**Kick-off: handling and palletizing robot arm**

Small packaging plants still stack cartons by hand. They want a floor-mounted robot arm that moves cartons from a conveyor to a pallet. Between batches it must also feed machines, for which the tool has to take any angle. We plan 300 a year.

Targets:
- Payload 10 kg with the gripper, and reach 1,550 mm from the turning axis to the wrist centre. In a hard stop the tool face takes 250 N.
- The load's centre of mass lies up to 150 mm beyond the tool face when the load hangs, and up to 80 mm when it is held level. In both cases it may be 50 mm off the tool's axis.
- Eight cartons a minute, with a half turn between conveyor and pallet; total swing at least 300°.
- Repeatability ±0.1 mm.
- Arm mass at most 170 kg, for customers' movable platforms.
- The gripper's hoses, a bundle of 30 mm, run inside the forearm and out through the tool face.
- Dry halls with cardboard dust, which must stay out of gears, bearings and motors. No washdown.
- ISO 10218-1: every axis holds its load without power, and the three main axes have hard stops.

Given interfaces:
- Floor: M16 anchors on a 270 mm square.
- Grippers: eight M4 screws on a 68 mm circle, a 56 mm pilot and a 4 mm dowel.
- Controller: a separate cabinet with the drives and the safety circuit. Its two cables end in size 10B plugs.

The arm should cost us no more than 6,500 euros to build, without the cabinet.

We are a medium-sized machine builder with machining, sheet metal, welding, painting and assembly. Suppliers nearby offer all common casting, forging, moulding, extrusion, gear-cutting and heat-treatment work, and the usual drive components.

## Design

**What the load asks of each axis**

1. **Six axes in series.** A four-axis arm with parallel links keeps the tool level with less drive power, but it cannot tilt the tool into a machine. I call the axes J1 (turning) to J6 (flange).

2. **Worst holding case.** The arm is stretched level, with the load 80 mm beyond the flange. The payload's moment at J2 is 98 N × 1.60 m = 157 N·m. The links add an estimated 350, so J2 holds about 510 N·m. J3 holds about 200 by the same reckoning.

3. **Swing.** The stretched arm has an estimated 75 kg·m² about J1. Reaching 200°/s (3.5 rad/s) in 0.3 s takes 75 × 3.5 / 0.3 = 875 N·m.

| Axis | Motor | Ratio | Needed, N·m | Rated / peak, N·m | Speed | Motor rpm / limit |
|---|---|---|---|---|---|---|
| J1 | 1.8 kW | 115 | 875 peak | 490 / 1,225 | 200°/s | 3,850 / 4,500 |
| J2 | 1.8 kW | 121 | 510 | 550 / 1,500 | 200°/s | 4,030 / 4,500 |
| J3 | 750 W | 126 | 200 | 240 / 610 | 200°/s | 4,200 / 5,000 |
| J4 | 400 W | 104 | 23 | 43 / 92 | 260°/s | 4,510 / 5,000 |
| J5 | 150 W | 98 | 23 | 24 / 51 | 360°/s | 5,870 / 6,000 |
| J6 | 150 W | 35 | 5 | 12 / 20 | 600°/s | 3,540 / 6,000 |

**Dividing the reach**

4. **Short lower arm, long forearm.** J2 lies 155 mm ahead of J1, the lower arm is 575 long, and the wrist centre is 820 from J3: together 1,550. Two equal links of 697 would carry the 18 kg elbow 122 mm further out. That costs 18 × 9.81 × 0.122 = 22 N·m, over half of J2's reserve.

5. **Arm on one side, load in the middle.** The lower arm hangs on the J2 reducer's output, 78 mm from the middle plane. The elbow's reducer joins the same inner face of the arm, so the forearm returns to the plane of J1. A lower arm forked round the turret would need a second bearing and a second wall.

**Carrying iron where it is cheap to carry**

6. **Base, turret and lower arm in iron.** The base is grey iron; the turret and lower arm are ductile iron. The arm is hollow, with flanks of about 8 mm. Its waist has a section modulus of roughly 60,000 mm³, so J2's 1,275 N·m at 2.5 g gives about 21 MPa. Stiffness decides, then: aluminium of the same section would bend about 2.4 times as far.

7. **Elbow, forearm and wrist body in A356.** Each kilogram in mid-forearm costs J2 about 10 N·m, and the reserve is 40.

8. **Sand casting.** At 300 a year and this cost aim, patterns pay where die-casting tools would not. Links milled from solid would turn most of the stock into chips. The castings need draft, cored rooms, and 3 mm of stock on the main milled faces.

**Keeping the middle free**

9. **J1 is hollow.** A motor on the axis would block the harness. It stands 100 mm to the side instead, driving through 22 and 78 teeth of module 2 into a hollow cycloidal reducer. A fixed tube with a 40 mm bore guards the cables.

10. **J4 is hollow too.** A belt drives a large-bore strain-wave reducer, and a guide tube of 50 mm bore runs through it. Four 6 mm wrist cables are tied in the top, which leaves a circle of about 34 mm for the hoses. The tube's tail runs in a bearing at the rear cover and shares the forearm's bending moment with the reducer.

11. **Wrist motors in the forearm's bridge.** Motors at the rear would need concentric shafts round the hoses. Here each motor lies crosswise and drives a belt down one prong. J5 has a flat 80:1 strain-wave reducer at the pivot.

12. **J6 by gears.** A second J4 reducer, 128 mm across, would not pass between prongs 114 apart. A belt, a bevel pair and a 13-tooth pinion therefore turn a 92-tooth ring round the bore. Play is set at assembly. An eccentric sleeve brings the spur pair to 0.01 mm, which is 0.9 arcmin at 36.8 mm radius. Shims bring the bevels to 0.02 mm, which adds 0.7.

**Stops, dust and cables**

13. **Stops.** At J1 a dog on the turret meets a soft steel pin at 171°. J2 lands on two polyurethane buffers, at 88° back and 153° forward. At J3 a steel dog meets buffers at 91° down and 171° up, and a larger buffer backs the lower stop at 93°.

14. **Sealing.** Lip seals part the grease from the belts, and O-rings or liquid sealant close the joints. Covers close the prongs. Each motor keeps dust out by its own housing, shaft seal and plugs.

15. **Harness.** Twelve sleeved cables rise inside the base and turret, and eight of them go on through the lower arm. They are held on both sides of J1 and J3 with a loop between. Two lithium cells keep the encoders' turn counts.

**Making**

- Sand-cast, then milled: base, turret, lower arm, elbow, forearm and wrist body. The two forearm covers are cast, faced and drilled.
- Turned: shafts, tubes, trunnion, J5 cartridge, pulleys, flange parts and stops. Gears are hobbed and hardened. The seal tracks of J4's input shaft and guide tube are induction hardened and ground.
- Laser-cut: cover plates, motor plates, pulley flanges and zero plates. Brackets are also bent.
- Bought: six dust-tight servo motors with brakes and absolute encoders, five reducers, the lapped bevel pair, belts, bearings, seals, connectors and J2 buffers.

**Assembly and service**

1. Fit the cable tube and stop pin to the base, and the J1 reducer to the turret. Lower the turret on and fit the J1 motor.
2. Fit the J2 reducer and motor, then the lower arm.
3. Build the elbow with the J3 drive and buffers, and bolt it to the arm.
4. Join the J4 reducer, input shaft, guide tube and forearm. Slide them into the elbow, then add the J4 belt drive and tail bearing.
5. Build the wrist on the bench, rock the sleeve until only 0.01 mm of play is left, and lock it.
6. Slide the wrist into the fork. Insert the cartridge and trunnion from the sides, then the motors and belts.
7. Connect the harness, grease, zero each axis at its marks or pin, and close the covers.

Belt tension is set by sliding the motor plates. Changing the J4 belt means parting the wrist cables at in-line plugs and drawing out the hoses, as both pass through its loop.

**Check against the brief**

The model that follows still has the smaller J5 reducer. The stronger one asked for below must be drawn in before I release it.

- Payload and reach: reach met, 1,550 mm; the 10 kg are still to be confirmed. J2 keeps only 7% in hand on estimated links, and the stronger J5 reducer takes part of that, so J2's holding load must be worked out again with it drawn in.
- 250 N at the tool face: met at the drives; bearings and castings are to be tested. J5 sees 250 N × 0.123 m = 31 N·m plus about 7 for the wrist, against 51 peak. At 2.5 g J1 sees 75 × 24.5 / 1.75 = 1,050 of 1,225, J2 1,275 of 1,500 and J3 500 of 610.
- Centre of mass: not yet shown for holding, missed for a hard stop and for a full-speed swing at full reach. Level at 80 mm, J5 uses 98 N × 0.203 m + 3 for the wrist = 23 of 24 N·m, too close on an estimated wrist, and 2.5 g would ask 57 against 51 peak, so total acceleration there must stay below 2.2 g. Hanging at 150 mm and 50 mm off the axis, sideways acceleration must stay below about 1.5 g. A full-speed swing at full reach already gives 3.5² × 1.55 = 19 m/s², or 1.9 g. J5 therefore needs a stronger reducer, for a peak of 245 N × 0.273 m + 7 for the wrist + 5 for the offset = 79 N·m. Its room in the fork has to be worked out, and each kilogram it adds there costs J2 about 14 N·m of its reserve.
- Eight cartons a minute: to be tested. Two half turns at 1.2 s, four lifts at 0.8 s and gripping make about 6.2 s, against 7.5. At full reach the 1.2 s need the stronger J5 reducer.
- Swing: met, 340° against 300°.
- Tool angle: met, any direction up to 120° off the forearm's line.
- Repeatability: to be tested. No encoder sits on an output, and J6 has about 1.7 arcmin of play. J1's spur pair is drawn with 0.2 mm: 0.2 / 78 / 32.54 × 1,550 = 0.12 mm at full reach. The reducers' play must be added before release, and the pair set closer if the sum is too large.
- Mass: met by estimate, about 150 kg against 170.
- Hoses: room met, about 34 mm free beside the tied cables. Ahead of the root they lie under the forearm's arch, which is open below; the brief's authors must say whether that counts as inside. Their twist at J4 and their bend at J5's end of travel are to be tested.
- Dust: met for gears, bearings and motors. Gears and bearings are sealed. The wrist motors' bay is open to the hose way, and the other four motors stand in the hall's air. All six are therefore bought to IP65, whose 6 means dust-tight, with shaft seals and sealed plugs. A partition would shield only two of them, and hold their heat. I claim no IP number for the arm. Dust can still reach the wrist belts through the bay; their life, and how warm the motors run under a coat of dust, are to be tested.
- Holding without power: every motor has a brake; holding torque to be tested. J2's must hold 510 / 121 = 4.2 N·m, which its motor's specification must state.
- Hard stops: fitted on J1 to J3; their energy is to be tested. A J1 runaway carries about 460 J, plus the motor's share. The 22 mm pin yields at about 420 N·m, so it must bend some 60°. Whether the dog still catches it, and what the buffers can take, must be worked out first.
- Floor, gripper and cabinet interfaces: met, with 18 mm holes on a 270 mm square, eight M4 on 68 mm, a 56 mm pilot, a 4 mm dowel and two 10B housings.
- Cost: not costed; suppliers' quotes are needed before release. Sand castings, one motor type for J1 and J2, and another for J5 and J6 serve it.

Two more trade-offs remain. The J6 belt passes J5, so its motor must also turn when J5 moves. The module 1 bevels limit J6 to 12 N·m rated, and their life is to be tested.

design.py (build123d, millimetres) builds the pieces and their assembly, and ends with product, the parts list, where each made piece names the folder of its shop programs. Its other words: bodies: what moves as one, the first standing still; joins: how the copies of a body hold; joints: a tree, each at 0 in the pose drawn; stops: copies that meet at the end of a range; couples: gears, screws, belts and cables; cables: drawn only; order: each copy with the way it comes from, and how far; show: about six seconds of the product at work; stands: false if it is held, hung or bolted down; mounted: what a wall, door or bench holds; yearly: how many are made in a year; spec: the ratings, loads, sizes and flows of such a product; drives: what moves each axis; tools: tool points with their payload; unit: two parts of one bought reducer or screw. Part 1 of 4:

FILE: design.py
"""Six-axis hollow-wrist handling arm: 10 kg payload, 1,550 mm reach."""
import math
from dataclasses import dataclass
from functools import cache
from typing import NamedTuple

from build123d import *


# ---------------------------------------------------------------- axes and pose
J2_AHEAD, J2_HEIGHT = 155, 385
ARM_LENGTH = 575  # J2 to J3
J4_OFFSET = 180  # J3 to the roll axis
FOREARM_LENGTH = 800  # J3 to the wrist centre, along the roll axis
TOOL_FACE = 123  # wrist centre to the flange
LEAN, RISE, ROLL, NOD = 34.6, 1.5, 3, 1  # lower arm back from upright, forearm above level, J4, J5 up

NEAR = Plane.XZ  # looks toward the lower arm's side; a sketch on it is (x, z)
FAR = Plane((0, 0, 0), (1, 0, 0), (0, 1, 0))  # a sketch on it is (x, -z)
AHEAD = Plane.YZ  # looks along a link; a sketch on it is (y, z)
J2 = NEAR.shift_origin((J2_AHEAD, 0, J2_HEIGHT))
J4 = AHEAD.shift_origin((0, 0, J4_OFFSET))  # in the elbow housing

ARM = J2.location * Rot(0, 0, 90 + LEAN)
ELBOW = Pos((ARM * Pos(ARM_LENGTH, 0, 0)).position) * Rot(0, -RISE, 0)
FOREARM = ELBOW * Pos(0, 0, J4_OFFSET) * Rot(ROLL, 0, 0)
WRIST = FOREARM * Pos(FOREARM_LENGTH, 0, 0) * Rot(0, -NOD, 0)

# ---------------------------------------------------------------- shop standards
STOCK = 3  # machining allowance on castings
DRAFT = math.tan(math.radians(1.2))
LEAD_IN = 0.5  # chamfer at seats and shaft ends
EASE = 1  # bevel cast on the edges that a hand meets
PITCH = {3: 0.5, 4: 0.7, 5: 0.8, 6: 1, 8: 1.25, 10: 1.5, 12: 1.75}
CLEAR = {3: 3.4, 4: 4.5, 5: 5.5, 6: 6.6, 8: 9, 10: 11, 12: 13.5}  # ISO 273 medium
HEAD = {3: 5.5, 4: 7, 5: 8.5, 6: 10, 8: 13, 10: 16, 12: 18}  # ISO 4762
KEY_SIZE = {3: 2.5, 4: 3, 5: 4, 6: 5, 8: 6, 10: 8, 12: 10}
POINT = math.tan(math.radians(20))  # cone of a 140 degree drill


# ---------------------------------------------------------------- sketches and features
def polar(r, angle):
    return r * math.cos(math.radians(angle)), r * math.sin(math.radians(angle))


def ring(d, count, start=0, centre=(0, 0)):
    """Points evenly spaced on a bolt circle."""
    return [(centre[0] + x, centre[1] + y) for x, y in (polar(d / 2, start + 360 * k / count) for k in range(count))]


def grid(dx, dy, centre=(0, 0)):
    return [(centre[0] + i * dx / 2, centre[1] + j * dy / 2) for i, j in ((1, 1), (-1, 1), (-1, -1), (1, -1))]


def behind(plane):
    """The same plane, looking the other way."""
    return Plane(plane.origin, plane.x_dir, -plane.z_dir)


def moved(plane, x, y, z=0):
    return Plane(plane.from_local_coords((x, y, z)), plane.x_dir, plane.z_dir)


def rounded(corners):
    """The circles (x, y, r) that round an anticlockwise polygon's corners (x, y, r); r is negative in a hollow."""
    circles = []
    for before, (x, y, r), after in zip(corners[-1:] + corners, corners, corners[1:] + corners):
        a, b = (Vector(x, y) - Vector(before[:2])).normalized(), (Vector(after[:2]) - Vector(x, y)).normalized()
        r = math.copysign(r, a.cross(b).Z)
        centre = Vector(x, y) + Vector(-a.Y - b.Y, a.X + b.X) * (r / (1 + a.dot(b)))
        circles.append((centre.X, centre.Y, r))
    return circles


def oblong(x0, x1, y0, y1, r):
    return rounded([(x0, y0, r), (x1, y0, r), (x1, y1, r), (x0, y1, r)])


def octagon(flats, side, r):
    """A square of that half width with its corners cut, so that half a side remains."""
    return rounded([(*tuple(Vector(flats, s * side).rotate(Axis.Z, a))[:2], r) for a in range(0, 360, 90) for s in (-1, 1)])


def tangents(circles, inset=0):
    """For each circle of a wrapped outline: where the outline meets it, the middle of its arc, where it leaves, and its radius."""
    ways = [math.atan2(b[1] - a[1], b[0] - a[0]) - math.asin((b[2] - a[2]) / math.dist(a[:2], b[:2])) for a, b in zip(circles, circles[1:] + circles)]
    arcs = []
    for (x, y, r), arrive, leave in zip(circles, ways[-1:] + ways, ways):
        sweep = (leave - arrive) % math.tau - (r < 0) * math.tau
        arcs.append((*((x + (r - inset) * math.sin(t), y - (r - inset) * math.cos(t)) for t in (arrive, arrive + sweep / 2, leave)), r - inset))
    return arcs


def outline(circles, inset=0):
    """A face bounded by the lines and arcs that wrap the circles."""
    arcs = tangents(circles, inset)
    return Face(Wire([edge for a, b in zip(arcs, arcs[1:] + arcs) for edge in (Edge.make_three_point_arc(*a[:3]), Edge.make_line(a[2], b[0]))]))


def polygon(points):
    return Face(Wire.make_polygon(points))


def disc(d):
    return Face(Wire.make_circle(d / 2))


def half_section(profile, plane):
    """A face through the plane's normal, from points (diameter, height)."""
    return polygon([plane.from_local_coords((d / 2, 0, z)) for d, z in profile])


def turn(profile, plane=Plane.XY, mode=Mode.ADD):
    revolve(half_section(profile, plane), Axis(plane.origin, plane.z_dir), mode=mode)


def solid(*profile):
    """A half section that is closed along its axis."""
    return [(0, profile[0][1]), *profile, (0, profile[-1][1])]


def slab(face, plane, z0, z1, mode=Mode.ADD):
    extrude(plane.offset(z0) * face, z1 - z0, dir=plane.z_dir, mode=mode)


def taper(circles, plane, levels, mode=Mode.ADD):
    """A drafted body through levels (height, inset)."""
    loft([plane.offset(z) * outline(circles, inset) for z, inset in levels], ruled=True, mode=mode)


def about(parting, low, high, edge=0):
    """Levels that fall away from a parting plane to both sides, with the two ends eased by edge."""
    ease = [(0, edge), (0.3 * edge, 0.3 * edge), (edge, 0)] if edge else [(0, 0)]
    return [*((low + z, (parting - low - z) * DRAFT + i) for z, i in ease), (parting, 0), *((high - z, (high - z - parting) * DRAFT + i) for z, i in ease[::-1])]


def eased(z, inset=0, way=1):
    """The two levels of a bevel at a body's upper (way 1) or lower end (-1)."""
    return [(z - way * EASE, inset), (z, inset + EASE)][::way]


def faced(z, inset=0, way=1):
    """The same at a milled face, and on through its stock: the cut runs out on the bevel."""
    return sorted([*eased(z, inset, way), (z + way * STOCK, inset + EASE + STOCK * DRAFT)])


def round_levels(d, levels):
    """Levels as points of a half section."""
    return [(d - 2 * inset, z) for z, inset in levels]


class Holes(NamedTuple):
    """Holes from a face whose normal looks out of the metal; spot is a counterbore that rises by over from that face; sunk mouths are countersunk."""
    face: Plane
    at: list
    d: float
    depth: float
    tapped: bool = False
    through: bool = False
    spot: float = 0
    over: float = 0
    sunk: bool = False

    @property
    def mouth(self):
        return self.d + 2 * (EASE + self.over) * self.sunk

    @property
    def drill(self):
        return self.d - PITCH[self.d] if self.tapped else self.d

    @property
    def drilled(self):
        return self.depth + (3 * PITCH[self.d] if self.tapped and not self.through else 0)

    def places(self, lift=0):
        return [self.face.location * Pos(x, y, lift) for x, y in self.at]

    def threads(self):
        return [{"male": False, "d": self.d, "pitch": PITCH[self.d], "from": tuple(a.position), "to": tuple(b.position)} for a, b in zip(self.places(), self.places(-self.depth))]


def tapped(face, at, m, depth, **more):
    return Holes(face, at, m, depth, True, **more)


def clearance(face, at, m, depth, **more):
    return Holes(face, at, CLEAR[m], depth, through=True, **more)


def flipped(points):
    """The same points on the plane that looks the other way."""
    return [(x, -y) for x, y in points]


def drill(*patterns):
    for h in patterns:
        mouth = [(0, h.over), (h.spot, h.over), (h.spot, 0), (h.d, 0)] if h.spot else [(0, h.over), (h.mouth, h.over)] + [(h.d, -EASE)] * h.sunk
        core = [(h.drill, -h.depth), (h.drill, -h.drilled)] if h.drilled > h.depth else []
        tip = -h.drilled - (0 if h.through else h.drill / 2 * POINT)
        tool = Solid.revolve(half_section([*mouth, (h.d, -h.depth), *core, (0, tip)], Plane.XY), 360, Axis.Z)
        with Locations(*h.places()):
            add(tool, mode=Mode.SUBTRACT)


class Seat(NamedTuple):
    """A round machined recess below a face, cleared to over above it."""
    face: Plane
    d: float
    depth: float
    lead: float = LEAD_IN
    over: float = 0


def bore(*seats):
    for s in seats:
        mouth = [(s.d + 2 * s.lead, 0), (s.d, -s.lead)] if s.lead else [(s.d, s.over)]
        turn(solid(*mouth, (s.d, -s.depth)), s.face, Mode.SUBTRACT)


def port(face, m, thread, length, over=1):
    """A grease way of that length, and the thread of its plug."""
    return Holes(face, [(0, 0)], m / 2 + 1, length, through=True, over=over), tapped(face, [(0, 0)], m, thread, over=over)


class Tick(NamedTuple):
    """A zero mark, milled between two points of a face."""
    face: Plane
    ends: list
    width: float = 1
    depth: float = 0.3


def engrave(*ticks):
    for t in ticks:
        slab(outline([(x, y, t.width / 2) for x, y in t.ends]), t.face, -t.depth, 1, Mode.SUBTRACT)


def skim(*planes):
    """Takes off the stock above each plane."""
    for plane in planes:
        split(bisect_by=plane, keep=Keep.BOTTOM)


class Turned(NamedTuple):
    """A lathe piece along z from start: steps (diameter, end), outside and in the bore."""
    start: float
    outside: list
    inside: list = []
    edge: float = 0.4

    @property
    def end(self):
        return self.outside[-1][1]

    def contour(self, way):
        """Points (diameter, z) along the outside (way 1) or the bore (way -1), with each outer corner chamfered."""
        steps, points, z = self.outside if way > 0 else self.inside, [], self.start
        for k, (d, to) in enumerate(steps):
            for j, at, turn_in in ((k - 1, z, 1), (k + 1, to, -1)):
                open_end = not 0 <= j < len(steps) or (d - steps[j][0]) * way > 2 * self.edge
                corner = [(d - 2 * self.edge * way, at), (d, at + self.edge * turn_in)] if open_end else [(d, at)]
                points += corner[::turn_in]
            z = to
        return points

    def profile(self):
        return self.contour(1) + (self.contour(-1)[::-1] if self.inside else [(0, self.end), (0, self.start)])


class Gear(NamedTuple):
    """Involute teeth, 20 degrees, with a tooth on +x."""
    module: float
    teeth: int
    z0: float
    z1: float
    shift: float = 0
    backlash: float = 0  # off the tooth's thickness

    @property
    def tip(self):
        return self.module * (self.teeth + 2 + 2 * self.shift)

    def half_angle(self, r):
        pressure, pitch = math.radians(20), self.module * self.teeth / 2
        at_r = math.acos(min(pitch * math.cos(pressure) / r, 1))
        thickness = self.module * (math.pi / 2 + 2 * self.shift * math.tan(pressure)) - self.backlash
        return math.degrees(thickness / 2 / pitch + math.tan(pressure) - pressure - math.tan(at_r) + at_r)

    def sketch(self):
        radii = [self.tip / 2 - 2.25 * self.module * f for f in (1, 0.5, 0)]
        edges = []
        for k in range(self.teeth):
            middle, step = 360 * k / self.teeth, 360 / self.teeth
            up, down = ([polar(r, middle + side * self.half_angle(r)) for r in radii] for side in (-1, 1))
            edges += [Edge.make_three_point_arc(*up), Edge.make_line(up[2], down[2]), Edge.make_three_point_arc(*down[::-1]),
                      Edge.make_line(down[0], polar(radii[0], middle + step - self.half_angle(radii[0])))]
        return Face(Wire(edges))


def cut_teeth(gear):
    slab(Face(Wire.make_circle(gear.tip / 2 + 1), [gear.sketch().outer_wire()]), Plane.XY, gear.z0, gear.z1, Mode.SUBTRACT)


def key_section(shaft, width, rise):
    """A DIN 6885 key or keyway on +x, that stands rise above the shaft."""
    return polygon([(0, -width / 2), (shaft / 2 + rise, -width / 2), (shaft / 2 + rise, width / 2), (0, width / 2)])


class Flat(NamedTuple):
    """A flat on +x of a shaft, at that distance from its axis."""
    at: float
    z0: float
    z1: float


def mill_flats(*flats):
    for f in flats:
        slab(polygon(grid(10, 40, (f.at + 5, 0))), Plane.XY, f.z0, f.z1, Mode.SUBTRACT)


class Key(NamedTuple):
    """A square key DIN 6885 A on +x of a shaft: seat is its depth in the shaft, z its middle."""
    shaft: float
    width: float
    seat: float
    z: float
    length: float = 8

    @property
    def floor(self):
        return Plane((self.shaft / 2 - self.seat, 0, self.z), (0, 0, 1), (1, 0, 0))

    @property
    def keyed(self):
        return self.shaft, self.width, self.width - self.seat

    @property
    def top(self):
        return self.shaft / 2 + self.width - self.seat

    @property
    def ends(self):
        return [(side * (self.length - self.width) / 2, 0) for side in (-1, 1)]

    def plan(self, play=0):
        return outline([(x, y, (self.width - play) / 2) for x, y in self.ends])


def radial(r, z, angle=0):
    """A face on a round piece, looking outward."""
    return Plane((*polar(r, angle), z), (0, 0, 1), (*polar(1, angle), 0))


# ---------------------------------------------------------------- servo motors, with brake and absolute encoder
@dataclass(frozen=True, eq=False)
class Motor:
    """The flange face lies at z = 0, and the shaft points to +z."""
    name: str
    grams: int
    frame: float
    length: float
    brake: float  # the brake's share of the length
    cap: tuple  # encoder: diameter, length
    flange: float
    pilot: float
    bolts: list
    screw: int
    shaft: tuple  # diameter, shoulder, end
    key: tuple  # width, rise
    end_screw: int
    box: tuple  # terminal box: width, from, to, height
    sockets: tuple  # for power and for the encoder: place, direction, diameter

    @property
    def back_sockets(self):
        """Both sockets lie behind the encoder, so that the motor passes through its window."""
        return self.sockets[0][0][2] < -self.length

    @property
    def keyed(self):
        return self.shaft[0], *self.key


MAIN_MOTOR = Motor("AC servo motor 120 frame 1.8 kW 5.7 N m 3000 rpm (4500 at most), IP65 with shaft seal, 24 V brake, 17-bit absolute encoder, thermal protector", 8600, 120, 180, 40, (74, 24), 12, 110, ring(145, 4, 45), 8, (22, 6, 41), (6, 2.5), 6, (52, 24, 116, 31),
                   (((-26, 74, -98), (-1, 0, 0), 18), ((-36, 0, -191), (-1, 0, 0), 14)))
ELBOW_MOTOR = Motor("AC servo motor 80 frame 750 W 2.4 N m 3000 rpm (5000 at most), IP65 with shaft seal, 24 V brake, 17-bit absolute encoder, thermal protector", 3300, 80, 122, 36, (62, 24), 8, 70, ring(90, 4, 45), 6, (19, 4, 35), (6, 2.5), 5, (26, 40, 70, 8),
                    (((-11, 44, -55), (-1, 0, 0), 13), ((-30, 0, -133), (-1, 0, 0), 14)))
ROLL_MOTOR = Motor("AC servo motor 60 frame 400 W 1.27 N m 3000 rpm (5000 at most), IP65 with shaft seal, 24 V brake, 17-bit absolute encoder, thermal protector", 1700, 60, 145, 40, (56, 12), 7, 50, ring(70, 4, 45), 5, (14, 7, 27.5), (5, 2), 5, (22, 66, 96, 2),
                   (((0, -5.5, -163), (1, 0, 0), 10), ((0, 5.5, -163), (1, 0, 0), 10)))
WRIST_MOTOR = Motor("AC servo motor 40 frame 150 W 0.48 N m 3000 rpm (6000 at most), IP65 with shaft seal, 24 V brake, 17-bit absolute encoder, thermal protector", 800, 40, 88, 26, (38, 18), 5, 30, ring(46, 2, 45), 4, (8, 3.5, 23.5), (3, 1.2), 3, (16, 34, 58, 2),
                    (((-5.5, 0, -112), (0, 1, 0), 10), ((5.5, 0, -112), (0, 1, 0), 10)))
PILOT_DEPTH, KEY_GAP, SOCKET = 2.5, 0.3, 16  # SOCKET: its length with the plug on it
SPIGOT_PLAY, HUB_PLAY, GRIP = 0.04, 0.02, 0.01  # on the diameter: off a spigot, off the shaft in a hub, and onto a bearing's shaft
SLEEVE_GRIP = 0.3  # off a polyurethane bore round a steel sleeve
SMALL_GRIP, SLIP_PLAY = 0.005, 0.08  # onto a bearing's shaft of 8 or 10, k5; off a thin ring that slides home by hand
# A bearing is pressed on one ring only, and slides on the other.
THIN_SEAT, ROLL_SEAT, SMALL_SEAT, INPUT_SEAT, FLANGE_SEAT = 78.02, 85.02, 16.01, 22.01, 90.02  # H7
NEEDLE_SEAT, TAIL_SEAT = 12.975, 71.98  # R6, as the sleeve is thin, and N7
O_CORD, O_GROOVE = 2, (2.8, 1.5)  # face groove: width, depth


# ---------------------------------------------------------------- base
FOOT, FOOT_TOP, FOOT_CORNER = 320, 19, 16
PAD, PAD_HEIGHT = 72, 5
BASE_TOP, BASE_WALL, DECK = 200, 9, 180
BASE_FLATS, BASE_CUT = 146, 79  # the octagon at the foot plate: half width, half length of a side
BASE_TAPER = 18  # inset at the top
BASE_PLAN = octagon(BASE_FLATS, BASE_CUT, 36)
BOX_FACE, BOX_WIDTH, BOX_LOW, BOX_HIGH = -172, 166, 40, 166  # connector box
BOX_WINDOW = oblong(-68, 68, 54, 136, 10)
HOOD = oblong(-186, -150, -94, 94, 6)
HOOD_LOW, HOOD_HIGH = 149, 164
REAR_PAD, REAR_PAD_TOP = oblong(-156, -110, -68, 68, 6), 197
FRONT_LUG, LUG_LOW = oblong(100, 158, -62, 62, 8), 180
REAR = Plane((BOX_FACE, 0, 0), (0, -1, 0), (-1, 0, 0))
ANCHORS = Holes(Plane.XY.offset(FOOT_TOP - 2), grid(270, 270), 18, FOOT_TOP - 2, through=True, spot=34, over=3)  # for M16
FIXING_HOLES = tapped(Plane.XY.offset(BASE_TOP), ring(200, 4, 45), 10, BASE_TOP - DECK, through=True)  # hold the base on the mill, and are plugged
LIFTING_THREADS = tapped(Plane.XY.offset(FOOT_TOP), grid(220, 294), 10, FOOT_TOP, through=True, over=1, sunk=True)  # for four eye bolts DIN 580 M10
UNDER_DECK = behind(Plane.XY.offset(DECK + 2))
BOX_HOLLOW = rounded([(-159, 126, 3), (-100, 126, 3), (-100, 178, 3), (-146, 178, 6), (-159, 158, 6)])
BASE_DOWELS = Holes(behind(Plane.XY), [(148, 104), (-148, -104)], 10, 10)
EARTH_THREAD = tapped(UNDER_DECK, [(-94, -20)], 6, 10, spot=14, over=3)  # each earth point's spot face and thread are masked from paint
LOCK_WASHER, LUG_SHEET, LUG_BARREL, LUG_MOUTH = (6.4, 11, 0.7), 0.8, (-8, 0), 12
UNDER_FOOT = behind(Plane.XY.offset(PAD_HEIGHT))
FLOOR_SCREWS = tapped(UNDER_FOOT, [*grid(292, 110), *grid(110, 292)], 5, 8)
FLOOR_PLATE = octagon(154, 70, 10)
FLOOR_DRAIN = [(-100, 0)], 6  # lets condensate out
PANEL = oblong(-81, 81, 42, 147, 6)
PANEL_SCREWS = tapped(REAR, [*grid(150, 60, (0, 95)), (0, 47), (0, 142)], 4, 8)
SHEET, GASKET, GASKET_FITTED = 2, 2, 1.7
PLUGS_AT = [(-47, 97), (47, 97)]  # size 10B bulkhead housings: cut-out 35 x 65, holes 32 x 83
PLUG_HOLES = [p for at in PLUGS_AT for p in grid(32, 83, at)]
PANEL_SHEET = 4
BOARD_SIZE, BOARD_THICKNESS, BOARD_AT, BOARD_STAND = (54, 78), 1.6, (0, 95), 10
BOARD_HOLES = grid(46, 70)
CELLS_AT = [(-9.5, 22), (9.5, 22)]  # plus pins of two Keystone 2460 holders for AA cells
CELL_PEGS = [(x + dx, y - dy) for x, y in CELLS_AT for dx, dy in ((6, 2.75), (-6, 49.23))]
STOP_AHEAD, STOP_BOSS = 146, 42
STOP_SOCKET = Seat(Plane((STOP_AHEAD, 0, BASE_TOP)), 22, 36)
STOP_PIN = Turned(BASE_TOP - STOP_SOCKET.depth, [(STOP_SOCKET.d - SLIP_PLAY, 230)], edge=1)  # soft steel: it bends to take a runaway of J1, and is then renewed
STOP_PIN_THREAD = tapped(radial(STOP_AHEAD + STOP_BOSS / 2, 188), [(0, 0)], 8, 11, through=True, over=1)
MARK, MARK_HOLES, MARK_TICK = (22, 10), [(-7, 0), (7, 0)], (0.2, 8)  # zero plate
BASE_MARKS = [Plane((139, -24, BASE_TOP), (0, 1, 0), (0, 0, 1)), Plane((-144, -34, REAR_PAD_TOP), (0, 1, 0), (0, 0, 1))]

# ---------------------------------------------------------------- J1: hollow cycloidal reducer of the RV-50C size
J1_RATIO = 32.54
J1_MOTOR_BEARING = 85  # from straight ahead
CARRIER_RING, OUTPUT_RING = 70, 30  # O-rings inside the screw circles of the carrier and of the J2 and J3 outputs, so that no screw hole reaches the grease
CARRIER_SEAT = Seat(Plane.XY.offset(BASE_TOP), 160, 3)
CARRIER_FOOT = BASE_TOP - CARRIER_SEAT.depth
J1_CASE = Turned(203, [(186, 222), (222, 244), (182 - SPIGOT_PLAY, 265)], [(160.4, 265)], 0.8)
J1_CARRIER = Turned(CARRIER_FOOT, [(160 - SPIGOT_PLAY, 265)], [(48, 236), (96.4, 265)], 0.8)
J1_INPUT = Turned(236.5, [(96, 270)], [(50, 264), (60, 270)])
CARRIER_BOLTS = [polar(62, a + b) for a in (90, 210, 330) for b in (-24, 0, 24)]
CARRIER_THREADS = tapped(behind(Plane.XY.offset(CARRIER_FOOT)), CARRIER_BOLTS, 10, 20)
DECK_HOLES = clearance(UNDER_DECK, CARRIER_BOLTS, 10, 15, spot=20, over=3)
J1_CASE_HOLES = clearance(behind(Plane.XY.offset(222)), flipped(ring(206, 8, J1_MOTOR_BEARING + 22.5)), 8, 22)  # two straddle the pinion's pocket
TUBE_SEAT = Seat(UNDER_DECK.offset(2), 78, 2, 0, 1)
TUBE_BORE = Seat(Plane.XY.offset(CARRIER_FOOT), 46, CARRIER_FOOT - DECK)
TUBE_GLAND = Seat(UNDER_DECK, TUBE_BORE.d + 2 * O_GROOVE[1], O_GROOVE[0], 0)
J1_SUMP = Seat(Plane.XY.offset(CARRIER_FOOT), 67, 1.5, 0)  # old grease leaves round the cable tube, inside the carrier's O-ring
J1_SUMP_WAY = Holes(J1_SUMP.face.offset(-J1_SUMP.depth), [(0, 30)], 6, 7)
J1_DRAIN = tapped(FAR.offset(130).shift_origin((0, 130, 189)), [(0, 0)], 10, 14, over=1)
J1_DRAIN_WAY = Holes(J1_DRAIN.face, J1_DRAIN.at, J1_DRAIN.drill, 98, over=1)
TUBE_SCREWS = tapped(UNDER_DECK, ring(62, 4, 45), 5, 9.5)
CABLE_TUBE = Turned(DECK - 2, [(76, DECK + 2), (TUBE_BORE.d - SPIGOT_PLAY, 315)], [(40, 315)], 0.8)
TUBE_HOLES = clearance(UNDER_DECK.offset(4), TUBE_SCREWS.at, 5, 4)
CENTRE_TEETH, PINION_TEETH = Gear(2, 78, 270, 286, backlash=0.1), Gear(2, 22, 269.5, 288, backlash=0.1)
J1_MOTOR_AT = polar(CENTRE_TEETH.module * (CENTRE_TEETH.teeth + PINION_TEETH.teeth) / 2, J1_MOTOR_BEARING)
CENTRE_BEARING_AT = 289.5  # its outer ring floats 0.5 clear of the floor of its seat
CENTRE_GEAR = Turned(265, [(60 - SPIGOT_PLAY, 270), (CENTRE_TEETH.tip, 286), (66, CENTRE_BEARING_AT), (60 + GRIP, 299.5)], [(50, 299.5)])
CENTRE_HOLES = clearance(Plane.XY.offset(280), ring(82, 6), 5, 10, spot=10, over=6)
INPUT_THREADS = tapped(Plane.XY.offset(270), CENTRE_HOLES.at, 5, 12)

# ---------------------------------------------------------------- turret
SKIRT, SKIRT_LOW = 252, 204
PLATFORM, PLATFORM_LOW, PLATFORM_TOP = 286, 275, 305
TROUGH = (196, 258, 297)  # inside, outside, floor
COLLAR, COLLAR_TOP = 70, 320
J1_PAD_TOP = 311
J1_PAD = [(J1_MOTOR_AT[0] + x, J1_MOTOR_AT[1] + y, r) for x, y, r in oblong(-63, 63, -63, 63, 12)]
J1_MOTOR = Plane((*J1_MOTOR_AT, J1_PAD_TOP), (0, -1, 0), (0, 0, -1))
REAR_TAB, TAB_TOP = oblong(-182, -120, -38, 38, 6), 292
LEDGE, LEDGE_LOW = rounded([(-112, -130, 3), (-10, -130, 3), (-10, -60, 3), (-95, -60, 3)]), 263
POST, POST_TOP = oblong(-102, -78, -42, 18, 4), 334
STOP_DOG, DOG_LOW = oblong(-152, -120, -11, 11, 4), 216  # meets the stop pin at 171 degrees
J2_BOSS = [(183, 50), (183, 36), (162, 24), (156, 12), (146, 5), (145, EASE), (145 - 2 * EASE, 0)]
J2_BLOCK, J2_PAD = oblong(-65, 65, -65, 65, 14), -42
J2_BRACKET = rounded([(-75, -110, 3), (46, -102, 8), (57, -78, 8), (55, -40, 3), (-75, -40, 3)])
J2_POCKET = rounded([(-24, -98, 5), (38, -92, 5), (42, -77, 5), (-24, -78, 5)])  # lightens the bracket
J2_MOTOR = J2.offset(J2_PAD)
J2_MARK = Plane((J2_AHEAD + 10, -40, J2_HEIGHT + 94), (1, 0, 0), (0, 0, 1))
POINTER_REACH = 30  # the pointer on it reaches over the reducer toward the arm
SKIRT_MARK = Plane((125, BASE_MARKS[0].origin.Y, SKIRT_LOW + 7), (0, 1, 0), (1, 0, 0))  # read against the front plate of the base
J2_BUFFER, BUFFER_STUD = (40, 20), (8, 8)  # diameter and height; thread and length
CHIN_AT, CHIN_TILT = (121.5, -92, 261), 33  # the forward buffer's seat, under the platform's rim
J2_BUFFER_SEATS = [Plane((18, -95, 306)), Plane(CHIN_AT, (0, 1, 0), Vector(1, 0, 0).rotate(Axis.Y, -CHIN_TILT))]  # the arm lands at 88 degrees back, 153 forward
J2_BUFFER_THREADS = [tapped(face, [(0, 0)], BUFFER_STUD[0], BUFFER_STUD[1] + 0.5, over=1) for face in J2_BUFFER_SEATS]
CHIN = rounded([(70, 240, 2), *((CHIN_AT[0] + (CHIN_AT[2] - z) * math.tan(math.radians(CHIN_TILT)), z, 2) for z in (240, 283)), (70, 283, 2)])
CASE_FACE = behind(Plane.XY.offset(244))
TURRET_SEATS = [Seat(CASE_FACE.offset(STOCK), 226, STOCK, 0), Seat(CASE_FACE, 182, 10, 1), Seat(behind(Plane.XY.offset(290)), THIN_SEAT, 10, 1),
                Seat(behind(Plane.XY.offset(300)), 73, 1, 0), Seat(behind(Plane.XY.offset(301)), 62, 7, 0.8)]  # the fourth frees the bearing's inner ring
GLAND_PLATE, GLAND_HOLE = 68, 44  # closes the collar, and holds the harness
GLAND_THREADS = tapped(Plane.XY.offset(COLLAR_TOP), ring(60, 4, 45), 3, 7)
TURRET_CASE_THREADS = tapped(CASE_FACE, J1_CASE_HOLES.at, 8, 15)
J1_MOTOR_SEAT = Seat(behind(J1_MOTOR), MAIN_MOTOR.pilot, 4)
J1_MOTOR_THREADS = tapped(behind(J1_MOTOR), MAIN_MOTOR.bolts, 8, 15)
J1_PORTS = tapped(Plane.XY.offset(PLATFORM_TOP), [polar(70, a) for a in (-20, 165, 235, 295)], 10, 16, through=True)  # grease and vent
J2_PORTS = tapped(Plane((J2_AHEAD, 20, J2_HEIGHT + 65)), [(0, 0)], 10, 19, through=True)
TURRET_EARTH, EARTH_BOSS = tapped(Plane.XY.offset(PLATFORM_TOP + 1), [(58, -6)], 6, 8, spot=EARTH_THREAD.spot, over=3), 20
POST_MIDDLE = Plane((-90, -12, POST_TOP))
POST_THREADS = tapped(POST_MIDDLE, [(0, -21), (0, 21)], 6, 12)
HOSE_CLAMP = (26, 62, 16)  # block for a hose of the tool: width, length, height
TURRET_BRACKET = Plane((J2_AHEAD - 65, 17.5, 433), (0, 1, 0), (-1, 0, 0))
J1_PINION = Turned(MAIN_MOTOR.shaft[1], [(34, J1_PAD_TOP - PINION_TEETH.z1), (PINION_TEETH.tip, J1_PAD_TOP - PINION_TEETH.z0)], [(MAIN_MOTOR.shaft[0], J1_PAD_TOP - PINION_TEETH.z0)])
PINION_CUT = PINION_TEETH._replace(z0=J1_PINION.outside[0][1], z1=J1_PINION.end)
PINION_WASHER = 30, 3


# ---------------------------------------------------------------- J2 and J3: cycloidal reducers; z is the distance from the robot's middle plane
class Cycloid(NamedTuple):
    name: str
    grams: int
    ratio: float
    case: float
    spigot: float
    output: float
    case_bolts: list
    case_screw: int
    output_bolts: list
    output_screw: int
    motor: Motor
    motor_face: float


CASE_BACK, CASE_SEAT, CASE_FRONT, HUB_FACE, OUTPUT_FACE = 14, 50, 70, 74, 78
DRAW_SCREW = 30  # length of the screw that draws an input gear against the shoulder of its motor's shaft
SHOULDER_REDUCER = Cycloid("cycloidal reducer RV-60N size, 121:1, 600 N m", 8900, 121, J2_BOSS[0][0], 140, 116, ring(166, 12, 15), 6, [polar(39, a + b) for a in (86, 206, 326) for b in (-28, 0, 28)], 10, MAIN_MOTOR, J2_PAD)
ELBOW_REDUCER = Cycloid("cycloidal reducer RV-25N size, 126:1, 245 N m", 3800, 126, 133, 106, 94, ring(120, 12, 15), 5, [polar(32, a + b) for a in (30, 150, 270) for b in (-28, 0, 28)], 8, ELBOW_MOTOR, -18)
J2_SEAT = Seat(J2.offset(CASE_SEAT), SHOULDER_REDUCER.spigot, 10, 1)
J2_CASE_THREADS = tapped(J2.offset(CASE_SEAT), SHOULDER_REDUCER.case_bolts, 6, 13.5)
J2_MOTOR_SEAT = Seat(behind(J2_MOTOR), MAIN_MOTOR.pilot, 7)
J2_MOTOR_THREADS = tapped(behind(J2_MOTOR), MAIN_MOTOR.bolts, 8, 15)

# ---------------------------------------------------------------- lower arm: x from J2 to J3, z outward
ARM_PARTING = 92
ARM_STATIONS = (95, 165, 255, 350, 445, 510)
# height at J2 and at J3; shoulder end: tip, widest place, half width; half widths at the stations; elbow end: radius
ARM_BACK = [(76, 76, -72, 0, 72, (59, 51, 47, 46, 46, 50), 57), (82, 82, -74, 0, 74, (63, 55, 51, 49, 49, 53), 59)]
ARM_LEVELS = [(ARM_PARTING, ARM_PARTING, -75, 0, 75, (66, 58, 53, 51, 51, 55), 61),
              (128, 113, -65, 0, 71, (63, 55, 50, 48, 48, 53), 60),
              (163, 133, -34, 8, 61, (53, 46, 42, 40, 41, 47), 58),
              (191, 148, 2, 32, 48, (42, 35, 31, 30, 32, 41), 55),
              (210, 156, 36, 62, 33, (30, 24, 20, 19, 23, 35), 51)]
ARM_HOLLOW = [(84, 84, 62, 82, 40, (52, 47, 43, 42, 41, 36), 24), (104, 100, 60, 82, 50, (54, 48, 44, 42.5, 41.5, 38), 26), (148, 128, 60, 82, 46, (47, 41, 37, 35.5, 35, 32), 24), (197, 150, 68, 86, 22, (24, 20, 17.5, 17, 17.5, 16), 14)]  # leaves flanks of about 8, thicker toward the hubs
HOLLOW_STATIONS, HOLLOW_END = (115, 175, 255, 340, 420, 470), 498
SHOULDER_RECESS, SHOULDER_FLOOR = [(0, 0, 52), (64, -14, 9), (64, 14, 9)], 120
ELBOW_RECESS, ELBOW_FLOOR = [(ARM_LENGTH, 0, 43), (ARM_LENGTH - 86, 11, 9), (ARM_LENGTH - 86, -11, 9)], 123
SUNK_FACE = 111  # seats of the grease ports and of the J3 screws
UPPER_WINDOW = 420  # the harness leaves the arm outside the circle that the elbow's shelf sweeps
ARM_WINDOWS, ARM_WINDOW = [(150, 0), (UPPER_WINDOW, 0)], 44  # for the harness
ARM_HUBS = 130, 108
ARM_INSIDE = behind(Plane.XY.offset(HUB_FACE))
ARM_SEATS = [Seat(ARM_INSIDE, SHOULDER_REDUCER.output, OUTPUT_FACE - HUB_FACE), Seat(moved(ARM_INSIDE, ARM_LENGTH, 0), ELBOW_REDUCER.output, OUTPUT_FACE - HUB_FACE)]
SHOULDER_HOLES = clearance(Plane.XY.offset(SHOULDER_FLOOR - 2), SHOULDER_REDUCER.output_bolts, 10, SHOULDER_FLOOR - 2 - OUTPUT_FACE, spot=17.5, over=3)
ELBOW_HOLES = clearance(Plane((ARM_LENGTH, 0, SUNK_FACE)), ELBOW_REDUCER.output_bolts, 8, SUNK_FACE - OUTPUT_FACE, spot=14, over=ELBOW_FLOOR + 1 - SUNK_FACE)
SHOULDER_PORT = tapped(Plane.XY.offset(SUNK_FACE), [(0, 0)], 10, ELBOW_HOLES.depth, through=True, spot=40, over=SHOULDER_FLOOR + 1 - SUNK_FACE)
ELBOW_PORT = SHOULDER_PORT._replace(face=ELBOW_HOLES.face, over=ELBOW_HOLES.over)
HUB_CAP = Turned(0, [(38, 17)], [(CLEAR[10], 7), (17.5, 17)], 1)  # over the J3 grease port
ARM_OUTSIDE = Plane((0, 0, ARM_LEVELS[-1][0]), (ARM_LENGTH, 0, ARM_LEVELS[-1][1] - ARM_LEVELS[-1][0]), (ARM_LEVELS[-1][0] - ARM_LEVELS[-1][1], 0, ARM_LENGTH))
GUARD_HOLES = tapped(ARM_OUTSIDE, [(92, 7), (259, 7), (434, 7)], 5, 14, through=True, sunk=True)  # for a hose guard
CLAMP_POINTS = [(86, -4), (416, -6)]  # for hose clamps; their core holes hold the arm on the mill, through a hole in the back wall and through the upper window
ARM_CLAMP_THREADS = [tapped(Plane.XY.offset(ARM_OUTSIDE.origin.Z + x * ARM_OUTSIDE.x_dir.Z), [(x, y)], 8, 14, through=True, over=2, sunk=True) for x, y in CLAMP_POINTS]
FIXTURE_HOLES = Holes(behind(Plane.XY.offset(ARM_BACK[0][0])), flipped(CLAMP_POINTS[:1]), ARM_CLAMP_THREADS[0].drill, 14, through=True)
ARM_BACK_WALL = ARM_HOLLOW[0][0] - ARM_BACK[0][0]
ARM_EARTH = tapped(FIXTURE_HOLES.face.offset(-1.5), [(215, 26)], 6, ARM_BACK_WALL - 1.5, through=True, spot=EARTH_THREAD.spot, over=2.5)
ARM_NOTCHES = [tapped(Plane.XY.offset(z), at, 5, 8, spot=15, over=70) for at, z in (([(34, -64), (34, 64)], 126), ([(517, -50), (488, 48)], 114))]
NOTCH_CORES = [Holes(h.face, h.at, h.drill, h.face.origin.Z - HUB_FACE, through=True) for h in ARM_NOTCHES]
ZERO_PIN, ZERO_PIN_AT = 5, (76, -12)  # at J3's zero a pin goes through the arm's block into the elbow: radius, angle above level
ARM_MARK = Plane((ARM_LENGTH, 0, 0)).rotated((0, 0, ZERO_PIN_AT[1] - 90))
ARM_MARK_BLOCK, ARM_MARK_TOP = oblong(52, 82, -11, 11, 3), 100
ARM_MARK_HOLE = Holes(ARM_MARK.offset(ARM_MARK_TOP), [(ZERO_PIN_AT[0], 0)], ZERO_PIN, ARM_MARK_TOP - HUB_FACE, through=True)
SHOULDER_MARK = Plane((106, J2_AHEAD - J2_MARK.origin.X, ARM_BACK[0][0]), (0, 1, 0), (0, 0, -1))  # read against the turret's pointer
SHOULDER_MARK_THREADS = tapped(SHOULDER_MARK, MARK_HOLES, 3, ARM_BACK_WALL, through=True)
ARM_DOG = Turned(0, [(19 - SLIP_PLAY, 22)], [(CLEAR[8], 13), (14, 22)], 0.8)  # meets the small buffers at 171 degrees up and 91 down
DOG_BOSS, DOG_SUNK = 28, 4
DOG_THREAD = tapped(moved(ARM_INSIDE, ARM_LENGTH, 0, -DOG_SUNK), flipped([polar(82, 135.5)]), 8, 14, spot=19, over=DOG_SUNK)

# ---------------------------------------------------------------- elbow housing: origin on J3, x along the roll axis
BARREL_REAR, BARREL_FRONT = 72, 248
BARREL = [(151, BARREL_REAR), (150, 130), (146, 190), (143, BARREL_FRONT)]
WEB = 42  # half width
WEB_SIDE = rounded([(10, -56, 6), (93, -15, 4), (143, 83, 215), (245, 110, 3), (245, 122, 3), (56, 122, 3), (56, 97, 30), (51, 77, 14), (10, 58, 6)])
ARCH_CENTRE, ARCH_RADIUS, ARCH_DEPTH, RIB = (310, -130), 249, 13, 6
WING_ROOT = rounded([(92, -12, 3), (142, 84, 215), (228, 106.5, 3), (226, 115, 3), (136, 91, 215), (84, -8, 3)])
WING_TIP, WING_EDGE = rounded([(78, 20, 3), (146, 64, 300), (222, 101, 3), (218.5, 108, 3), (142, 71, 300), (74, 27, 3)]), 132
SIDE_POCKET = rounded([(67, -4, 3), (77, -2, 3), (104, 49, 5), (66, 56, 5), (72, 22, 40)])
WEB_HOLLOW = rounded([(66, 22, 5), (78, 22, 5), (110, 70, 60), (136, 91, 4), (66, 91, 6)])
HUB_GIRTH = 136  # at the parting
ELBOW_HUB = [*round_levels(127.5, faced(ELBOW_REDUCER.motor_face, way=-1)), (HUB_GIRTH, 0), *round_levels(133, faced(CASE_SEAT))]
NECK = rounded([(2 - WEB, -84, 0.5), (WEB - 2, -84, 0.5), (WEB + 1, -66, 60), (67, -30, 0.5), (-67, -30, 0.5), (-WEB - 1, -66, 60)])  # blend between web and barrel
NECK_SCOOP = rounded([(88, 146, 1), (132, 110, 60), (230, 110, 12), (236, 146, 1)])  # on the near side
SHELF_TOP = 68
SHELF = rounded([(-106, 54, 4), (-60, 54, 8), (-52, 34, 4), (40, 34, 4), (40, SHELF_TOP, 4), (-106, SHELF_TOP, 4)])
SHELF_STEP, SHELF_LUG = oblong(-100, 56, 57, 73, 4), oblong(-104, -82, 2, 60, 5)
TOP_PAD = oblong(99, 129, J4_OFFSET + 62, J4_OFFSET + 81, 3)
J4_MOTOR_AT = (128, -32)
LOBE, LOBE_FLOOR, LOBE_FRONT, LOBE_WALL = [(0, 0, 75), (*J4_MOTOR_AT, 57)], 106, 116, 10
J4_MOTOR = behind(moved(J4, *J4_MOTOR_AT, LOBE_FLOOR))
J3_MOTOR = NEAR.offset(ELBOW_REDUCER.motor_face)
J3_SEAT = Seat(NEAR.offset(CASE_SEAT), ELBOW_REDUCER.spigot, 10, 1)
J3_CASE_THREADS = tapped(NEAR.offset(CASE_SEAT), ELBOW_REDUCER.case_bolts, 5, 12)
J3_MOTOR_FACE = Seat(behind(J3_MOTOR).offset(STOCK), 128, STOCK, 0, WEB)
J3_MOTOR_SEAT = Seat(behind(J3_MOTOR), ELBOW_MOTOR.pilot, 26)
J3_MOTOR_THREADS = tapped(behind(J3_MOTOR), ELBOW_MOTOR.bolts, 6, 14)
J3_OUTLET = port(Plane(NEAR.location * radial(HUB_GIRTH / 2 - 1, -4, 250).location), 10, 13, 34, 2)  # open while J3 is greased through the hub cap
STOP_SLEEVE, BUFFER_SLEEVE = (13, 22, 28), (10.5, 18, 10)  # bore, outside, length
ELBOW_STOP = Turned(0, [(46, 42)], [(STOP_SLEEVE[1] - SLEEVE_GRIP, 42)], 1.5)  # meets the arm's flank at 93 degrees down
STOP_PAD = 50  # diameter of the boss under it
STOP_THREAD = tapped(NEAR.offset(60), [(140, 81)], 12, 25)
SMALL_BUFFER = Turned(0, [(25, 21)], [(BUFFER_SLEEVE[1] - SLEEVE_GRIP, 21)], 1)
BUFFER_THREADS = tapped(NEAR.offset(CASE_SEAT), [polar(82, 39), polar(82, -28)], 10, 17.5)
BUFFER_FACE = 196  # diameter faced round the reducer
ELBOW_MARK_HOLE = Holes(NEAR.offset(WEB - 2), [polar(*ZERO_PIN_AT)], ZERO_PIN, 10, over=3)
ROLL_MARK_FACE, ROLL_MARK_SPAN = 75, (-18, 8)  # J4's zero blocks: from the middle plane, and below and above the axis
ELBOW_TICK = Tick(NEAR.offset(ROLL_MARK_FACE), [(BARREL_FRONT - 8, J4_OFFSET), (BARREL_FRONT + 3, J4_OFFSET)], 4, 2)  # at zero a key drops into this slot and the forearm's
SHELF_THREADS = tapped(Plane.XY.offset(SHELF_TOP), [(-92, -33), (-72, -33)], 6, 14, through=True, over=1, sunk=True)  # for a wire feeder
TOP_THREADS = tapped(Plane.XY.offset(J4_OFFSET + 81), [(118, -22), (118, 22)], 5, 6, over=1, sunk=True)

# ---------------------------------------------------------------- J4: large-bore strain wave reducer, size 32; z along the roll axis
J4_RATIO, J4_BORE = 50, 50
ROOT_FACE = BARREL_FRONT + 1
J4_FIXED = Turned(186, [(108 - SPIGOT_PLAY, 230.5)], [(80.4, 230.5)])
J4_OUTPUT = Turned(231, [(128 - SPIGOT_PLAY, ROOT_FACE + 2)], [(55, ROOT_FACE + 2)])
J4_WAVE = Turned(184, [(80, 230.5)], [(68, 187.5), (56, 230.5)])
J4_RING, TUBE_RING = 88, 58  # O-rings inside the screw circles of the circular spline and of the guide tube
J4_FIXED_THREADS = tapped(behind(Plane.XY.offset(J4_FIXED.start)), ring(99, 8, 22.5), 5, 12)
J4_OUTPUT_HOLES = clearance(behind(Plane.XY.offset(J4_OUTPUT.start)), ring(118, 8, 22.5), 5, 20)
J4_WAVE_THREADS = tapped(behind(Plane.XY.offset(J4_WAVE.start)), ring(74, 6), 3, 8)
J4_TUBE_THREADS = tapped(Plane.XY.offset(J4_OUTPUT.end), ring(72, 8, 22.5), 5, 12)
J4_SEAL, J4_SEAL_AT, J4_INNER_SEAL = (68, 85, 8), 160, (55, 63, 5)  # keep the grease from the belt, outside and inside the input shaft
J4_SEATS = [Seat(J4.offset(BARREL_FRONT), 131, 54), Seat(J4.offset(194), 108, 8), Seat(J4.offset(J4_FIXED.start), ROLL_SEAT, 30)]  # the last is bored in one pass with the bearing's seat
J4_PORTS = [port(Plane(J4.location * radial(72.5, 179, a).location), 8, 10, 31, 2) for a in (0, 90)]  # grease in and out
J4_HOLES = clearance(behind(J4.offset(174)), J4_FIXED_THREADS.at, 5, 12, spot=9.5, over=85)
J4_BEARING_AT = 100
J4_BEARING_SEAT = Seat(behind(J4.offset(J4_BEARING_AT - STOCK)), ROLL_SEAT, 18)
J4_HUB, J4_KEY_AT = 65, 94.5
J4_SHAFT = Turned(78, [(J4_HUB - SPIGOT_PLAY, J4_BEARING_AT), (J4_HUB + GRIP, J4_BEARING_AT + 10), (J4_SEAL[0], 180), (80, J4_WAVE.start), (68 - HUB_PLAY, 187)],
                  [(56, 187 - J4_INNER_SEAL[2]), (J4_INNER_SEAL[1], 187)], 0.4)  # its last step centres it in the wave generator
KEY_WAY_IN = 66  # bearing of the hole through which the key reaches the pulley's set screw
KEY_HOLE = tapped(Plane(J4.location * radial(LOBE[0][2], J4_KEY_AT, KEY_WAY_IN).location), [(0, 0)], 8, 11, through=True, over=1)
J4_SHAFT_HOLES = clearance(J4_WAVE_THREADS.face.offset(4), J4_WAVE_THREADS.at, 3, 4)
# The guide tube is the forearm's tail: a bearing in the rear cover shares the forearm's moment with the reducer's own.
REAR_COVER, TUBE_FLANGE = 6, 6
TAIL_HOUSING = Turned(BARREL_REAR - REAR_COVER - 5, [(102, BARREL_REAR - REAR_COVER), (80, BARREL_REAR)], [(67, BARREL_REAR - 9), (TAIL_SEAT, BARREL_REAR)])  # tightened last, where the tube centres it
TAIL_HOLES = clearance(behind(Plane.XY.offset(TAIL_HOUSING.start)), ring(91, 6, 30), 4, 5)
GUIDE_TUBE = Turned(TAIL_HOUSING.start, [(55 - HUB_PLAY, J4_OUTPUT.end), (86, J4_OUTPUT.end + TUBE_FLANGE)], [(J4_BORE, J4_OUTPUT.end + TUBE_FLANGE)], 0.6)
GUIDE_HOLES = clearance(J4_TUBE_THREADS.face.offset(TUBE_FLANGE), J4_TUBE_THREADS.at, 5, TUBE_FLANGE)
BARREL_BACK = behind(J4.offset(BARREL_REAR))
REAR_SCREWS = tapped(BARREL_BACK, flipped([*(polar(70, a) for a in (90, 150, 210, 270)), *((J4_MOTOR_AT[0] + x, J4_MOTOR_AT[1] + y) for x, y in (polar(52, a) for a in (66, -14, -94)))]), 4, 9)
J4_PLATE, J4_PLATE_SHEET = 91, 6
J4_PLATE_SEAT = Seat(J4_MOTOR.offset(STOCK), 93.5, STOCK, 0)
J4_PLATE_THREADS = tapped(J4_MOTOR, [(0, -38), (0, 38), (38, 0)], 5, LOBE_FRONT - LOBE_FLOOR, through=True)
SLOT_TRAVEL = 2.5

# ---------------------------------------------------------------- forearm: x along the roll axis, from J3
PRONG_IN, TRAY_FLOOR, PIVOT_BOSS, SEAM, COVER_FACE = 57, 65, 69, 75, 99  # prongs and covers stand 3 clear of what turns beside them
PRONG_END = FOREARM_LENGTH + 51
FOREARM_SIDE = rounded([(PRONG_END, -64, 50), (PRONG_END, 47, 50), (485, 79, 900), (337, 78, 60), (264, 42, 22), (291, -20, 22), (375, -29, 400), (490, -16, 500), (625, -14, 560)])

ROOT_RING = [(ROOT_FACE - STOCK, 142, 0), (264, 142, 0)]  # place, diameter, height of the centre
ROOT_CONE = [(264, 142, 0), (330, 124, 10), (402, 100, 18)]
ROOT_HOLLOW = [(267, 100, 0), (290, 110, 3), (360, 92, 13)]
TUNNEL = J4_BORE + 2
ARCH_WIDTH, ARCH_ROOF, BULKHEAD = 94, 25, (390, 400)  # the channel under the arch, and the wall between it and the root
LOWER_CORING = oblong(-ARCH_WIDTH / 2 - 3, ARCH_WIDTH / 2 + 3, -16, ARCH_ROOF - 1, 8)  # beside the tunnel, up to the bulkhead
UPPER_CORING = rounded([(288, 20, 4), (346, 20, 4), (346, 72, 6), (288, 44, 4)])  # under the root's sloping shoulders
SLOT_CENTRE = 590  # of the round end of the opening between the prongs
BAY, MOTOR_WINDOW = oblong(338, 528, 29.5, 73.5, 4), (25, 22)  # room for the wrist motors; half sizes of their windows
ROOT_BORE = 92
ROOT_RIBS = [(0, [(262, -68), (330, -57), (404, -31)]), *((y, [(262, -64), (330, -52), (404, -26)]) for y in (-24, 24))]  # place across, and lower edge
LAND, COVER_WALL, COVER_BEVEL = 6, 4, 14
COVER_SCREWS_AT = [(335, 68), (533, 68.5), (661, 58), (751, 50), (FOREARM_LENGTH + 45.5, 0), (739, -33.5), (608, -11.5), (456, -14), (306, -14.5)]
COVER_BOSS, COVER_SEAT = 10, 81
J6_MOTOR_AT, J5_MOTOR_AT = (385, 51.5), (468, 51.5)
PLATE_SEAT, PLATE_POCKET = TRAY_FLOOR - 2, oblong(343.5, 509.5, 31, 72, 5.5)
WRIST_PLATE, WRIST_PLATE_SHEET, WRIST_PLATE_SCREWS = oblong(-39, 39, -20, 20, 6), 4, grid(64, 22)
J6_MOTOR, J5_MOTOR = moved(NEAR, *J6_MOTOR_AT, PLATE_SEAT), moved(FAR, J5_MOTOR_AT[0], -J5_MOTOR_AT[1], PLATE_SEAT)
J5_NEAR, J5_FAR = moved(NEAR, FOREARM_LENGTH, 0), moved(FAR, FOREARM_LENGTH, 0)
ROOT = behind(AHEAD.offset(ROOT_FACE))
ROOT_SEAT = Seat(ROOT, 128, 2)
ROOT_THREADS = tapped(ROOT.offset(-2), J4_OUTPUT_HOLES.at, 5, 11.5)
COVER_THREADS = [tapped(NEAR.offset(SEAM), COVER_SCREWS_AT, 4, 7.5), tapped(FAR.offset(SEAM), flipped(COVER_SCREWS_AT), 4, 7.5)]
PLATE_THREADS = [tapped(face, WRIST_PLATE_SCREWS, 4, PLATE_SEAT - PRONG_IN, through=True) for face in (J6_MOTOR, J5_MOTOR)]
PIVOT_FACES = [Seat(face.offset(PIVOT_BOSS + STOCK), 80, STOCK, 0) for face in (J5_NEAR, J5_FAR)]
PIVOT_SEATS = [Seat(J5_NEAR.offset(PIVOT_BOSS), THIN_SEAT, 10), Seat(J5_FAR.offset(PIVOT_BOSS), 64, PIVOT_BOSS - PRONG_IN)]
PITCH_PIN, PITCH_PIN_AT = 4, [polar(44, -35)]  # at J5's zero a pin goes through the near prong into the wrist body
PRONG_PIN_HOLE = Holes(J5_NEAR.offset(PIVOT_BOSS), PITCH_PIN_AT, PITCH_PIN, PIVOT_BOSS - PRONG_IN, through=True, spot=7, over=SEAM - PIVOT_BOSS)
PRONG_PIN_THREAD = tapped(PRONG_PIN_HOLE.face, PITCH_PIN_AT, 5, 6)  # for its plug
FOREARM_TICK = ELBOW_TICK._replace(ends=[(ROOT_FACE - 6, 0), (ROOT_FACE + 8, 0)])
CARTRIDGE_THREADS = tapped(J5_FAR.offset(PIVOT_BOSS), ring(72, 6, 30), 4, 8)

# ---------------------------------------------------------------- J5: flat strain wave reducer, size 20; z from the middle plane toward the far prong
J5_RATIO, J5_WAVE_SIZE, J5_PILOT = 80, 49, 50  # the wave generator of a size 20 goes in through the pilot bore
FAR_CHEEK, NEAR_CHEEK, CHANNEL = 34, 54, 24.5
J5_OUTPUT = Turned(FAR_CHEEK - 2, [(60 - SPIGOT_PLAY, FAR_CHEEK), (88, 43)], [(J5_WAVE_SIZE + 0.4, 43)])
J5_FIXED = Turned(43.3, [(68, 54)], [(J5_WAVE_SIZE + 0.4, 51), (J5_PILOT, 54)])
J5_WAVE = Turned(36, [(J5_WAVE_SIZE, 50)], [(8, 50)])
J5_OUTPUT_HOLES = clearance(Plane.XY.offset(J5_OUTPUT.end), ring(78, 8, 22.5), 4, 9)
J5_FIXED_THREADS = tapped(Plane.XY.offset(J5_FIXED.end), ring(57, 12, 15), 3, 7.5)
J5_SEAL, J5_SEAL_AT = (8, 14, 4), 65  # between the two bearings
CARTRIDGE = Turned(51.5, [(J5_PILOT - SPIGOT_PLAY, J5_FIXED.end), (PIVOT_SEATS[1].d - SPIGOT_PLAY, PIVOT_BOSS), (79, 73), (24, SEAM)], [(SMALL_SEAT, 60), (12, J5_SEAL_AT), (J5_SEAL[1], 70), (SMALL_SEAT, SEAM)], 0.3)
CARTRIDGE_HOLES = [clearance(Plane.XY.offset(73), CARTRIDGE_THREADS.at, 4, 4), clearance(Plane.XY.offset(73), J5_FIXED_THREADS.at, 3, 73 - J5_FIXED.end)]
J5_PORTS = [Holes(Plane.XY.offset(73), ring(31, 2, 90), 3.5, 73 - CARTRIDGE.start, through=True), tapped(Plane.XY.offset(73), ring(31, 2, 90), 5, 6)]  # grease in and out
SHAFT_END, KEY_AT, J5_SHIM = 92, 87, (8.1, 10.5, 1)
J5_SHAFT_END, J5_KEY_AT = 87.3, 81.5  # the end stands proud of the pulley, so that the flange's screw does not load the bearings
J5_SHAFT = Turned(J5_WAVE.start + 0.3, [(8 - HUB_PLAY, J5_WAVE.end), (10.5, 55), (8 + SMALL_GRIP, SEAM), (8 - HUB_PLAY, J5_SHAFT_END)], edge=0.3)
D_FLAT = 3.3
J5_SHAFT_FLAT = Flat(D_FLAT, J5_SHAFT.start, J5_WAVE.end - 0.3)
WAVE_THREAD, WAVE_WASHER = tapped(behind(Plane.XY.offset(J5_SHAFT.start)), [(0, 0)], 3, 8), (3.2, 12, 1)  # draw the wave generator against the shaft's shoulder

# ---------------------------------------------------------------- J6: belt, bevel pair, pinion shaft and ring gear
# The eccentric sleeve sets the spur pair to 0.01 of play, and shims set the bevel pair to 0.02: together 1.7 arcmin at the flange.
RING_TEETH, SHAFT_TEETH = Gear(0.8, 92, 73, 83, -0.4, 0.005), Gear(0.8, 13, 71.5, 82.5, 0.4, 0.005)
SHAFT_OFFSET = RING_TEETH.module * (RING_TEETH.teeth + SHAFT_TEETH.teeth) / 2
PINION_AXIS = moved(AHEAD, -SHAFT_OFFSET, 0)
BEVEL_MODULE, BEVEL_TEETH, BEVEL_FACE, BEVEL_BACKLASH = 1, (18, 27), 5.4, 0.01
BEVEL_SHIM, THRUST_SHIM = (8.1, 10.5, 0.5), (8.1, 12, 0.5)  # behind the bevel gear and the bevel pinion, each on its bearing's inner ring; chosen in steps of 0.02
WRIST_FACE, WRIST_PLATE_BACK, HEAD_SIZE, HEAD_CORNER = 66, 50, 102, 24
HEAD_SECTION = oblong(-NEAR_CHEEK, NEAR_CHEEK, -HEAD_SIZE / 2 - 0.5, HEAD_SIZE / 2 + 0.5, HEAD_CORNER + 3)  # flush with the near cheek, so that it seals all round the sleeve's seat
CHEEK_RADIUS = 44
WRIST_SEATS = [Seat(NEAR.offset(NEAR_CHEEK), 44, 26.5), Seat(FAR.offset(FAR_CHEEK), 60, 2.5)]
WRIST_SPIGOT = 84, 2
WRIST_BORES = [Seat(AHEAD.offset(WRIST_FACE + 2), 62, 5), Seat(AHEAD.offset(WRIST_FACE - 3), 55, 4, 0), Seat(AHEAD.offset(WRIST_FACE - 7), J4_BORE - 1, 17, 0)]
ECCENTRICITY, PINION_BEARINGS = 0.2, (24, 29)  # the sleeve's bore lies so far below its outside; places of the two ball bearings
SLEEVE_AXIS = moved(PINION_AXIS, 0, ECCENTRICITY)
PINION_SEAT = Seat(SLEEVE_AXIS.offset(WRIST_FACE + 2), 19, WRIST_FACE + 2 - PINION_BEARINGS[0], 0.3)
PINION_WAY = Holes(SLEEVE_AXIS.offset(PINION_BEARINGS[0]), [(0, 0)], 13.5, 5, through=True)
ECCENTRIC = Turned(PINION_BEARINGS[0], [(PINION_SEAT.d - HUB_PLAY, WRIST_FACE)], [(12, WRIST_FACE)], 0.3)
ECCENTRIC_BORE = behind(Plane((-ECCENTRICITY, 0, ECCENTRIC.start)))
ECCENTRIC_SEATS = [Seat(ECCENTRIC_BORE, SMALL_SEAT, 10, 0.2), Seat(ECCENTRIC_BORE, NEEDLE_SEAT, ECCENTRIC.end - ECCENTRIC.start + 0.5, 0)]
ECCENTRIC_FLAT = Flat(8, 39, 49)  # two set screws on it rock the sleeve, and lock it
ROCKING_THREADS = tapped(Plane((44, -SHAFT_OFFSET, 17)), [(0, -3.5), (0, 3.5)], 4, 9.5, through=True, spot=5, over=26.5)
ROCKING_FLAT, ROCKING_SPOT = ROCKING_THREADS.face.offset(ROCKING_THREADS.over), (8, 6)  # a level start for their drills: width, height cleared
J6_INLET = port(behind(Plane((0, -SHAFT_OFFSET, -CHEEK_RADIUS))), 6, 8, 24)
J6_GREASE_WAY = Holes(AHEAD.offset(WRIST_FACE + 2), [polar(37, 205)], 5, 56, through=True)  # from the bevel pair to the ring gear
CHEEK_PIN_HOLE = Holes(NEAR.offset(NEAR_CHEEK), PITCH_PIN_AT, PITCH_PIN, 6)
TRUNNION_THREADS = tapped(NEAR.offset(NEAR_CHEEK), ring(52, 4, 45), 4, 10)
CHEEK_THREADS = tapped(FAR.offset(FAR_CHEEK), J5_OUTPUT_HOLES.at, 4, FAR_CHEEK - CHANNEL + 1, through=True)
HEAD_THREADS = tapped(AHEAD.offset(WRIST_FACE), grid(78, 78), 5, 12)
BEVEL_BACK, TRUNNION_NOSE = 63, 81  # the nose carries the outer bearing into the pulley, under the belt
J6_SEAL, J6_SEAL_AT, J6_SHIM = (10, 20, 4), 70, (10.1, 13, 1)  # the seal lies between the two bearings
